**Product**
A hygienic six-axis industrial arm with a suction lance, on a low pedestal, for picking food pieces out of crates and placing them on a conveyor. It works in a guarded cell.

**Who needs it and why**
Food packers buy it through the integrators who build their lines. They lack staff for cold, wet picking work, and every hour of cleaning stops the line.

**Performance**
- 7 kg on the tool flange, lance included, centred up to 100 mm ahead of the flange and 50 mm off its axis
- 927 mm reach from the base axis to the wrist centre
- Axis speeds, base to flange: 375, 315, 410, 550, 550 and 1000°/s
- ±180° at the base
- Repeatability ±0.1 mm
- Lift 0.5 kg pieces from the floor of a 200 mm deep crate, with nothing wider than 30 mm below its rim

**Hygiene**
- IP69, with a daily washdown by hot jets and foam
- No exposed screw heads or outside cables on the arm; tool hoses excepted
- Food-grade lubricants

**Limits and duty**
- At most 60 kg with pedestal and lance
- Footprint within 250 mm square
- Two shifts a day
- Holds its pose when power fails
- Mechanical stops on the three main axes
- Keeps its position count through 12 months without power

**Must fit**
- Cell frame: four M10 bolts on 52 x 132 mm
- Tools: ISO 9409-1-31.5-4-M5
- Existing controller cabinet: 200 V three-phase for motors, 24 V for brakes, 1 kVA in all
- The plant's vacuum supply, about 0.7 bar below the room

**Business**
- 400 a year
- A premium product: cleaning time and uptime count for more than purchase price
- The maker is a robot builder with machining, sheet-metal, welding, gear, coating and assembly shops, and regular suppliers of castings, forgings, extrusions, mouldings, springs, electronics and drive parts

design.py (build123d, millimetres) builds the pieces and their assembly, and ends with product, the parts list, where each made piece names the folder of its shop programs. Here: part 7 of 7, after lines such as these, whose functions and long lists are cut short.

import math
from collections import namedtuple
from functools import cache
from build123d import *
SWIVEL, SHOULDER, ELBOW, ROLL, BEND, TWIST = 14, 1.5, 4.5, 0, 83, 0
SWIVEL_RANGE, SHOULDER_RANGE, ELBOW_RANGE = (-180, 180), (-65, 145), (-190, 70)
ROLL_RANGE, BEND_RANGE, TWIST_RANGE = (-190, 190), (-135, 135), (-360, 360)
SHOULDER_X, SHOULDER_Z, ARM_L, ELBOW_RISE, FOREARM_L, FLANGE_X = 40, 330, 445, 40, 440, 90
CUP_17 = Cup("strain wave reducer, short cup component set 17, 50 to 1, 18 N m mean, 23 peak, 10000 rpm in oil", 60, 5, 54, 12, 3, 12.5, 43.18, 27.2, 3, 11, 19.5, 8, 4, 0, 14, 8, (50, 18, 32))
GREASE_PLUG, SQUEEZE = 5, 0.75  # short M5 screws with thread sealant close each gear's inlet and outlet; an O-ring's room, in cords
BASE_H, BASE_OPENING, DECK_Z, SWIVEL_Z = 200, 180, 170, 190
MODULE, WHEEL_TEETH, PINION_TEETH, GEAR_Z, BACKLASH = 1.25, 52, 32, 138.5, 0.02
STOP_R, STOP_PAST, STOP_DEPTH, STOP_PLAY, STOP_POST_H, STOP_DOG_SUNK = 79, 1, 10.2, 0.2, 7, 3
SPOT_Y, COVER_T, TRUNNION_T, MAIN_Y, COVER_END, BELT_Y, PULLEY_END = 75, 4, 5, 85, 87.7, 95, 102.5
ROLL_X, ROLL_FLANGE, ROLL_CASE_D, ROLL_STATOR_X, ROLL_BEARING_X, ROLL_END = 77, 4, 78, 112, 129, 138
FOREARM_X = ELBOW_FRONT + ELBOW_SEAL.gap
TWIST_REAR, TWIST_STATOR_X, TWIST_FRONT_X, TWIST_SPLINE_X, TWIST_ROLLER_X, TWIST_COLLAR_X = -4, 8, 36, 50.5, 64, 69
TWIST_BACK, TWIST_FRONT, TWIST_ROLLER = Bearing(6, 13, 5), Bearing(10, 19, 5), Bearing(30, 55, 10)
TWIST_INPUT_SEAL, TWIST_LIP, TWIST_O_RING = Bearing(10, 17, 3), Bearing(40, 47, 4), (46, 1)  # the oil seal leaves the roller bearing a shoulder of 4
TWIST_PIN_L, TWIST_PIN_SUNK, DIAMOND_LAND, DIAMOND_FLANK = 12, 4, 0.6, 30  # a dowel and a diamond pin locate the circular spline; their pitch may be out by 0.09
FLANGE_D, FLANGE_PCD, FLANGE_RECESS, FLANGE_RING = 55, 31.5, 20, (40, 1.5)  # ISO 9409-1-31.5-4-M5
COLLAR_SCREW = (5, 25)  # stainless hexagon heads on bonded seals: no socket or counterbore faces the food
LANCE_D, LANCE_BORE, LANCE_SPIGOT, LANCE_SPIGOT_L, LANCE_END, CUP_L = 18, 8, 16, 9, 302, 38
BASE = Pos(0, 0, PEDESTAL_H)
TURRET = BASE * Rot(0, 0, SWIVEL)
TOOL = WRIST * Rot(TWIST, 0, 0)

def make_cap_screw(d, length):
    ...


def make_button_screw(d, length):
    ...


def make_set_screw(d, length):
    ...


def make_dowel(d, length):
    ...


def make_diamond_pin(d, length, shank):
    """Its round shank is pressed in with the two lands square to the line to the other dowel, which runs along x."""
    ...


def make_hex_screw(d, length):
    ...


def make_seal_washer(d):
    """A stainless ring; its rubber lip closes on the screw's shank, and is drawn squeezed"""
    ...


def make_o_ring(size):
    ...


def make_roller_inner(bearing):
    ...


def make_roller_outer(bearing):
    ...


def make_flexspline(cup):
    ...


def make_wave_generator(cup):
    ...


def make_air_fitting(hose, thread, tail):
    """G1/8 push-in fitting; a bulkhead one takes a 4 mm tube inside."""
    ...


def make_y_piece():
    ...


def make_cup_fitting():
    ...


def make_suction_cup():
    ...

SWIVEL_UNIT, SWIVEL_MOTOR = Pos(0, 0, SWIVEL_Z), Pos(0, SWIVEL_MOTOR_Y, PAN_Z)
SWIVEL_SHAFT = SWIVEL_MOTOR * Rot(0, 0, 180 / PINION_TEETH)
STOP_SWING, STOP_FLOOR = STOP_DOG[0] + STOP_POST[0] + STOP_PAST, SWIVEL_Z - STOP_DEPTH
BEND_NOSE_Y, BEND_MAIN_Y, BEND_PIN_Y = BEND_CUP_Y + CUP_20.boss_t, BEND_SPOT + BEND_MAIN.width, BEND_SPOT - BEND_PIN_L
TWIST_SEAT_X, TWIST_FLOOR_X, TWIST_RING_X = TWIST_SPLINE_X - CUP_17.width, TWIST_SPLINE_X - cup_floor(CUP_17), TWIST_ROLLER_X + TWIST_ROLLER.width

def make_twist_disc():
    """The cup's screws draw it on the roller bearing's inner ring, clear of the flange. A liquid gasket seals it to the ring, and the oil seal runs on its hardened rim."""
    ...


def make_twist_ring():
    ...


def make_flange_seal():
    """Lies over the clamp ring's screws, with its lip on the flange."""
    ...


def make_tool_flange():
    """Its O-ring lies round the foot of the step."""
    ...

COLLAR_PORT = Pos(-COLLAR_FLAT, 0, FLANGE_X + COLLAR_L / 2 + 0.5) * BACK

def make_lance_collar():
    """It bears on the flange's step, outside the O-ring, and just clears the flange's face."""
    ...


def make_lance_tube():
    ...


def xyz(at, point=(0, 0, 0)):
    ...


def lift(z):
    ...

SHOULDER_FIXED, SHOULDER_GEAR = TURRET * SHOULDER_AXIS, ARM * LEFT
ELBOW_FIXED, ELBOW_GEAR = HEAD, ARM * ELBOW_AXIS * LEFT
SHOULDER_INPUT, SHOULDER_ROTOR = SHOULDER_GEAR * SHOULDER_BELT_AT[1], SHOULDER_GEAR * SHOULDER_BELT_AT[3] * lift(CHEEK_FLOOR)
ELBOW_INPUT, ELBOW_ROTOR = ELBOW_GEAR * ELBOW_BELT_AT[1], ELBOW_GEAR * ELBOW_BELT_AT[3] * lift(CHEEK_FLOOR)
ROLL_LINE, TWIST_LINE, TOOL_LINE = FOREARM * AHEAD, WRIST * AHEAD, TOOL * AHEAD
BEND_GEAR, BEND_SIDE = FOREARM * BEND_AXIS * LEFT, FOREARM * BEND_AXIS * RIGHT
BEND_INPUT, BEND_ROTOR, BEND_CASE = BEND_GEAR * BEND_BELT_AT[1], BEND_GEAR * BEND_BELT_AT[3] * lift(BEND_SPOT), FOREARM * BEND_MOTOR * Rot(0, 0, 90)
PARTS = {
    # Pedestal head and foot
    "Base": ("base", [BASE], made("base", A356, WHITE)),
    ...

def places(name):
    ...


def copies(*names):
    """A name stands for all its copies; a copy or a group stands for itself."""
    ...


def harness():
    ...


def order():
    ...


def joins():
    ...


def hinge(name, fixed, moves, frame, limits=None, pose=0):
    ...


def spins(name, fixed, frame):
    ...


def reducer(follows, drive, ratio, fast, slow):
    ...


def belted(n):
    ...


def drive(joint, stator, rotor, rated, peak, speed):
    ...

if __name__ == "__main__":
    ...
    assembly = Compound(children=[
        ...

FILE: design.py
        *[at * make_o_ring(TWIST_O_RING) for at in places("Twist spline O-ring")],  # Twist spline O-ring
        *[at * make_dowel(CUP_17.screw, TWIST_PIN_L) for at in places("Twist spline dowel")],  # Twist spline dowel
        *[at * make_diamond_pin(CUP_17.screw, TWIST_PIN_L, TWIST_PIN_SUNK) for at in places("Twist diamond pin")],  # Twist diamond pin
        *[at * make_flexspline(CUP_17) for at in places("Twist flexspline")],  # Twist flexspline
        *[at * make_wave_generator(CUP_17) for at in places("Twist wave generator")],  # Twist wave generator
        *[at * make_button_screw(3, 12) for at in places("Twist spline screw")],  # Twist spline screw
        *[at * make_tool_flange() for at in places("Tool flange")],  # Tool flange
        *[at * make_set_screw(GREASE_PLUG, 5) for at in places("Twist oil plug")],  # Twist oil plug
        *[at * make_twist_disc() for at in places("Twist disc")],  # Twist disc
        *[at * make_cap_screw(4, 16) for at in places("Twist cup screw")],  # Twist cup screw
        *[at * make_roller_inner(TWIST_ROLLER) for at in places("Twist roller inner ring")],  # Twist roller inner ring
        *[at * make_roller_outer(TWIST_ROLLER) for at in places("Twist roller outer ring")],  # Twist roller outer ring
        *[at * make_twist_ring() for at in places("Twist clamp ring")],  # Twist clamp ring
        *[at * make_button_screw(3, 16) for at in places("Twist ring screw")],  # Twist ring screw
        *[at * make_flange_seal() for at in places("Flange seal")],  # Flange seal
        *[at * make_o_ring(FLANGE_RING) for at in places("Flange O-ring")],  # Flange O-ring
        *[at * make_lance_collar() for at in places("Lance collar")],  # Lance collar
        *[at * make_dowel(5, 10) for at in places("Collar dowel")],  # Collar dowel
        *[at * make_seal_washer(5) for at in places("Collar seal washer")],  # Collar seal washer
        *[at * make_hex_screw(*COLLAR_SCREW) for at in places("Collar screw")],  # Collar screw
        *[at * make_lance_tube() for at in places("Lance tube")],  # Lance tube
        *[at * make_air_fitting(8, 6, 0) for at in places("Lance fitting")],  # Lance fitting
        *[at * make_cup_fitting() for at in places("Cup fitting")],  # Cup fitting
        *[at * make_suction_cup() for at in places("Suction cup")],  # Suction cup
        *[at * make_y_piece() for at in places("Y piece")],  # Y piece
    ])

    product = {
        "name": "Hygienic six-axis arm with suction lance",
        "yearly": 400,
        "pieces": {name: entry for name, (_, _, entry) in PARTS.items()},
        "bodies": {body: copies(*(name for name in PARTS if PARTS[name][0] == body)) for body in dict.fromkeys(body for body, _, _ in PARTS.values())},
        "joins": joins(),

        "joints": [hinge("swivel", "base", "turret", TURRET, SWIVEL_RANGE, SWIVEL), hinge("shoulder", "turret", "arm", SHOULDER_GEAR, SHOULDER_RANGE, SHOULDER),
                   hinge("elbow", "arm", "elbow", ELBOW_GEAR, ELBOW_RANGE, ELBOW), hinge("roll", "elbow", "forearm", ROLL_LINE * lift(FOREARM_X), ROLL_RANGE, ROLL),
                   hinge("bend", "forearm", "wrist", BEND_GEAR, BEND_RANGE, BEND), hinge("twist", "wrist", "tool", TWIST_LINE * lift(TWIST_RING_X), TWIST_RANGE, TWIST),
                   hinge("stop slider", "base", "stop slider", BASE * lift(SWIVEL_Z - STOP_DEPTH / 2), (-STOP_SWING, STOP_SWING)),
                   spins("swivel input", "base", BASE * SWIVEL_UNIT), spins("swivel rotor", "base", BASE * SWIVEL_SHAFT),
                   spins("shoulder input", "arm", SHOULDER_INPUT * lift(MAIN_Y)), spins("shoulder rotor", "arm", SHOULDER_ROTOR),
                   spins("elbow input", "arm", ELBOW_INPUT * lift(MAIN_Y)), spins("elbow rotor", "arm", ELBOW_ROTOR), spins("roll rotor", "forearm", ROLL_LINE * lift(ROLL_BEARING_X)),
                   spins("bend input", "forearm", BEND_INPUT * lift(BEND_MAIN_Y)), spins("bend rotor", "forearm", BEND_ROTOR), spins("twist rotor", "wrist", TWIST_LINE * lift(TWIST_FRONT_X))],
        "couples": [reducer("swivel input", "swivel", -50, "Swivel reducer input", "Swivel reducer output"),
                    {"follows": "swivel rotor", "drive": "swivel input", "ratio": -WHEEL_TEETH / PINION_TEETH, "between": copies("Swivel pinion", "Swivel wheel")},
                    reducer("shoulder input", "shoulder", 100, "Shoulder wave generator", "Shoulder flexspline"), belted("Shoulder"),
                    reducer("elbow input", "elbow", -80, "Elbow wave generator", "Elbow flexspline"), belted("Elbow"),
                    reducer("roll rotor", "roll", 50, "Roll reducer input", "Roll reducer housing"),
                    reducer("bend input", "bend", -50, "Bend wave generator", "Bend flexspline"), belted("Bend"),
                    reducer("twist rotor", "twist", -50, "Twist wave generator", "Twist flexspline")],
        "stops": [{"joint": "stop slider", "at": end, "between": copies("Swivel stop slider", buffer)} for end, buffer in zip((-STOP_SWING, STOP_SWING), copies("Swivel stop buffer"))],
        "followers": [{"joint": "stop slider", "between": copies("Swivel stop slider", "Swivel stop dog"), "pushed": True}],
        # Each is rated at the lesser of what its gear bears as the mean of a cycle and what its motor gives at an efficiency of 0.7 to 0.73; the peak is the gear's.
        "drives": [drive("swivel", "Swivel motor stator", "Swivel motor rotor", 76, 216, 375), drive("shoulder", "Shoulder motor stator", "Shoulder motor rotor", 176, 433, 315),
                   drive("elbow", "Elbow motor stator", "Elbow motor rotor", 82, 178, 410), drive("roll", "Roll stator", "Roll magnet rotor", 23, 56, 550),
                   drive("bend", "Bend motor stator", "Bend motor rotor", 24, 39, 550), drive("twist", "Twist stator", "Twist magnet rotor", 12, 23, 1000)],
        "tools": [{"on": "Tool flange-1", "at": xyz(TOOL, (FLANGE_X, 0, 0)), "payload_kg": 7}],
        # Electrics. The controller stands in its own cabinet (1 kVA) and feeds everything through the robot connector, 10 A a contact.
        #   200 V three-phase, one servo amplifier an axis, rated / peak: swivel 2.5 / 9.3 A, shoulder 4.4 / 16.9 A on doubled contacts, elbow 2.5 / 9.3 A,
        #     roll 1.6 / 5 A, bend 1.3 / 4.6 A, twist 1.4 / 3 A. The amplifiers trip on overload.
        #     Each motor has its orange lead of six ETFE cores in a thin TPE jacket: three phases, earth and the brake's pair. Axes 1 to 3: 0.75 mm2, cores 1.55, lead 6;
        #     axes 4 to 6: 0.25 mm2, cores 1.05, lead 4. Roll and twist have keyed plugs behind the fork's covers.
        #   24 V, 2 A, from the controller's brake supply: one output a brake and a common return, 0.2 to 0.3 A each, in the same orange lead. The brakes close without power.
        #   5 V, 1 A, from the controller, through the black lead to the encoder board's resettable fuse: each encoder has its green lead from the board (5 V, 0 V, back-up, data pair), 0.1 A.
        #   3.6 V, 0.2 mA, from the lithium cell in the foot plate, through a resistor and a diode on the board: keeps the six turn counters for a year while the controller is off.
        #   Earth, from the connector's earth contact: green and yellow leads of 1.5 mm2 to lugs on foot plate, turntable, elbow and forearm; the earth cores of the roll's and the twist's leads,
        #     from their plugs, to small lugs on the forearm and on the twist motor's case, which is screwed to the wrist (0.04 ohm); the lower arm by its motors' frames, the covers by their studs.
        #   Stop buttons, enabling switch and scanners are two-channel inputs of the controller: its contactors cut the amplifiers' 200 V and the brakes' 24 V.
        #   For the tool: a signal lead (8 x 0.14 mm2, 24 V, 1.5 A), a slim Ethernet lead (28 AWG), both 4 across, and two air tubes run from the foot plate to the ports on the forearm.
        #   The eleven lines fill half of the roll's tube; they are threaded before their contacts go into the plugs.
        "cables": harness(),
        "order": order(),
        # With the lance's hose fitted, the cell's program keeps the twist within a quarter turn each way.
        "show": [{"move": {"swivel": 25, "shoulder": 28, "elbow": 8, "bend": -30}, "seconds": 1.2},
                 {"move": {"swivel": 10, "shoulder": -8, "elbow": -10, "roll": 25, "bend": 10, "twist": 60}, "seconds": 1},
                 {"move": {"swivel": -75, "shoulder": 5, "elbow": 5, "roll": 0, "bend": -4, "twist": -90}, "seconds": 1.2},
                 {"move": {"swivel": -75, "shoulder": 30, "elbow": 18, "bend": -42, "twist": -90}, "seconds": 0.8},
                 {"move": {"swivel": -30, "shoulder": -20, "elbow": -15, "roll": -60, "bend": -130, "twist": 0}, "seconds": 1.2},
                 {"move": {"swivel": 0, "shoulder": 0, "elbow": 0, "roll": 0, "bend": 0, "twist": 0}, "seconds": 1}],
        "stands": False,
        "mounted": ["Pedestal flange-1"],
        "spec": {"grams": 47000 + 5600 + 800,
                 "ip": 69, "volts": 200, "watts": 1000,
                 "loads": [{"in": "Base-1", "bar": 0.1}],  # the leak test, an estimate; in service the vent keeps the arm at the room's pressure
                 "mates": [["Tool flange-1", "PCD 31.5"]],
                 "flows": [{"of": "air", "bar": 1, "in": xyz(TOOL, (LANCE_END + 10, 0, 0)), "out": xyz(TOOL_LINE * COLLAR_PORT, (0, 0, 10)), "bore": 4}]},
    }
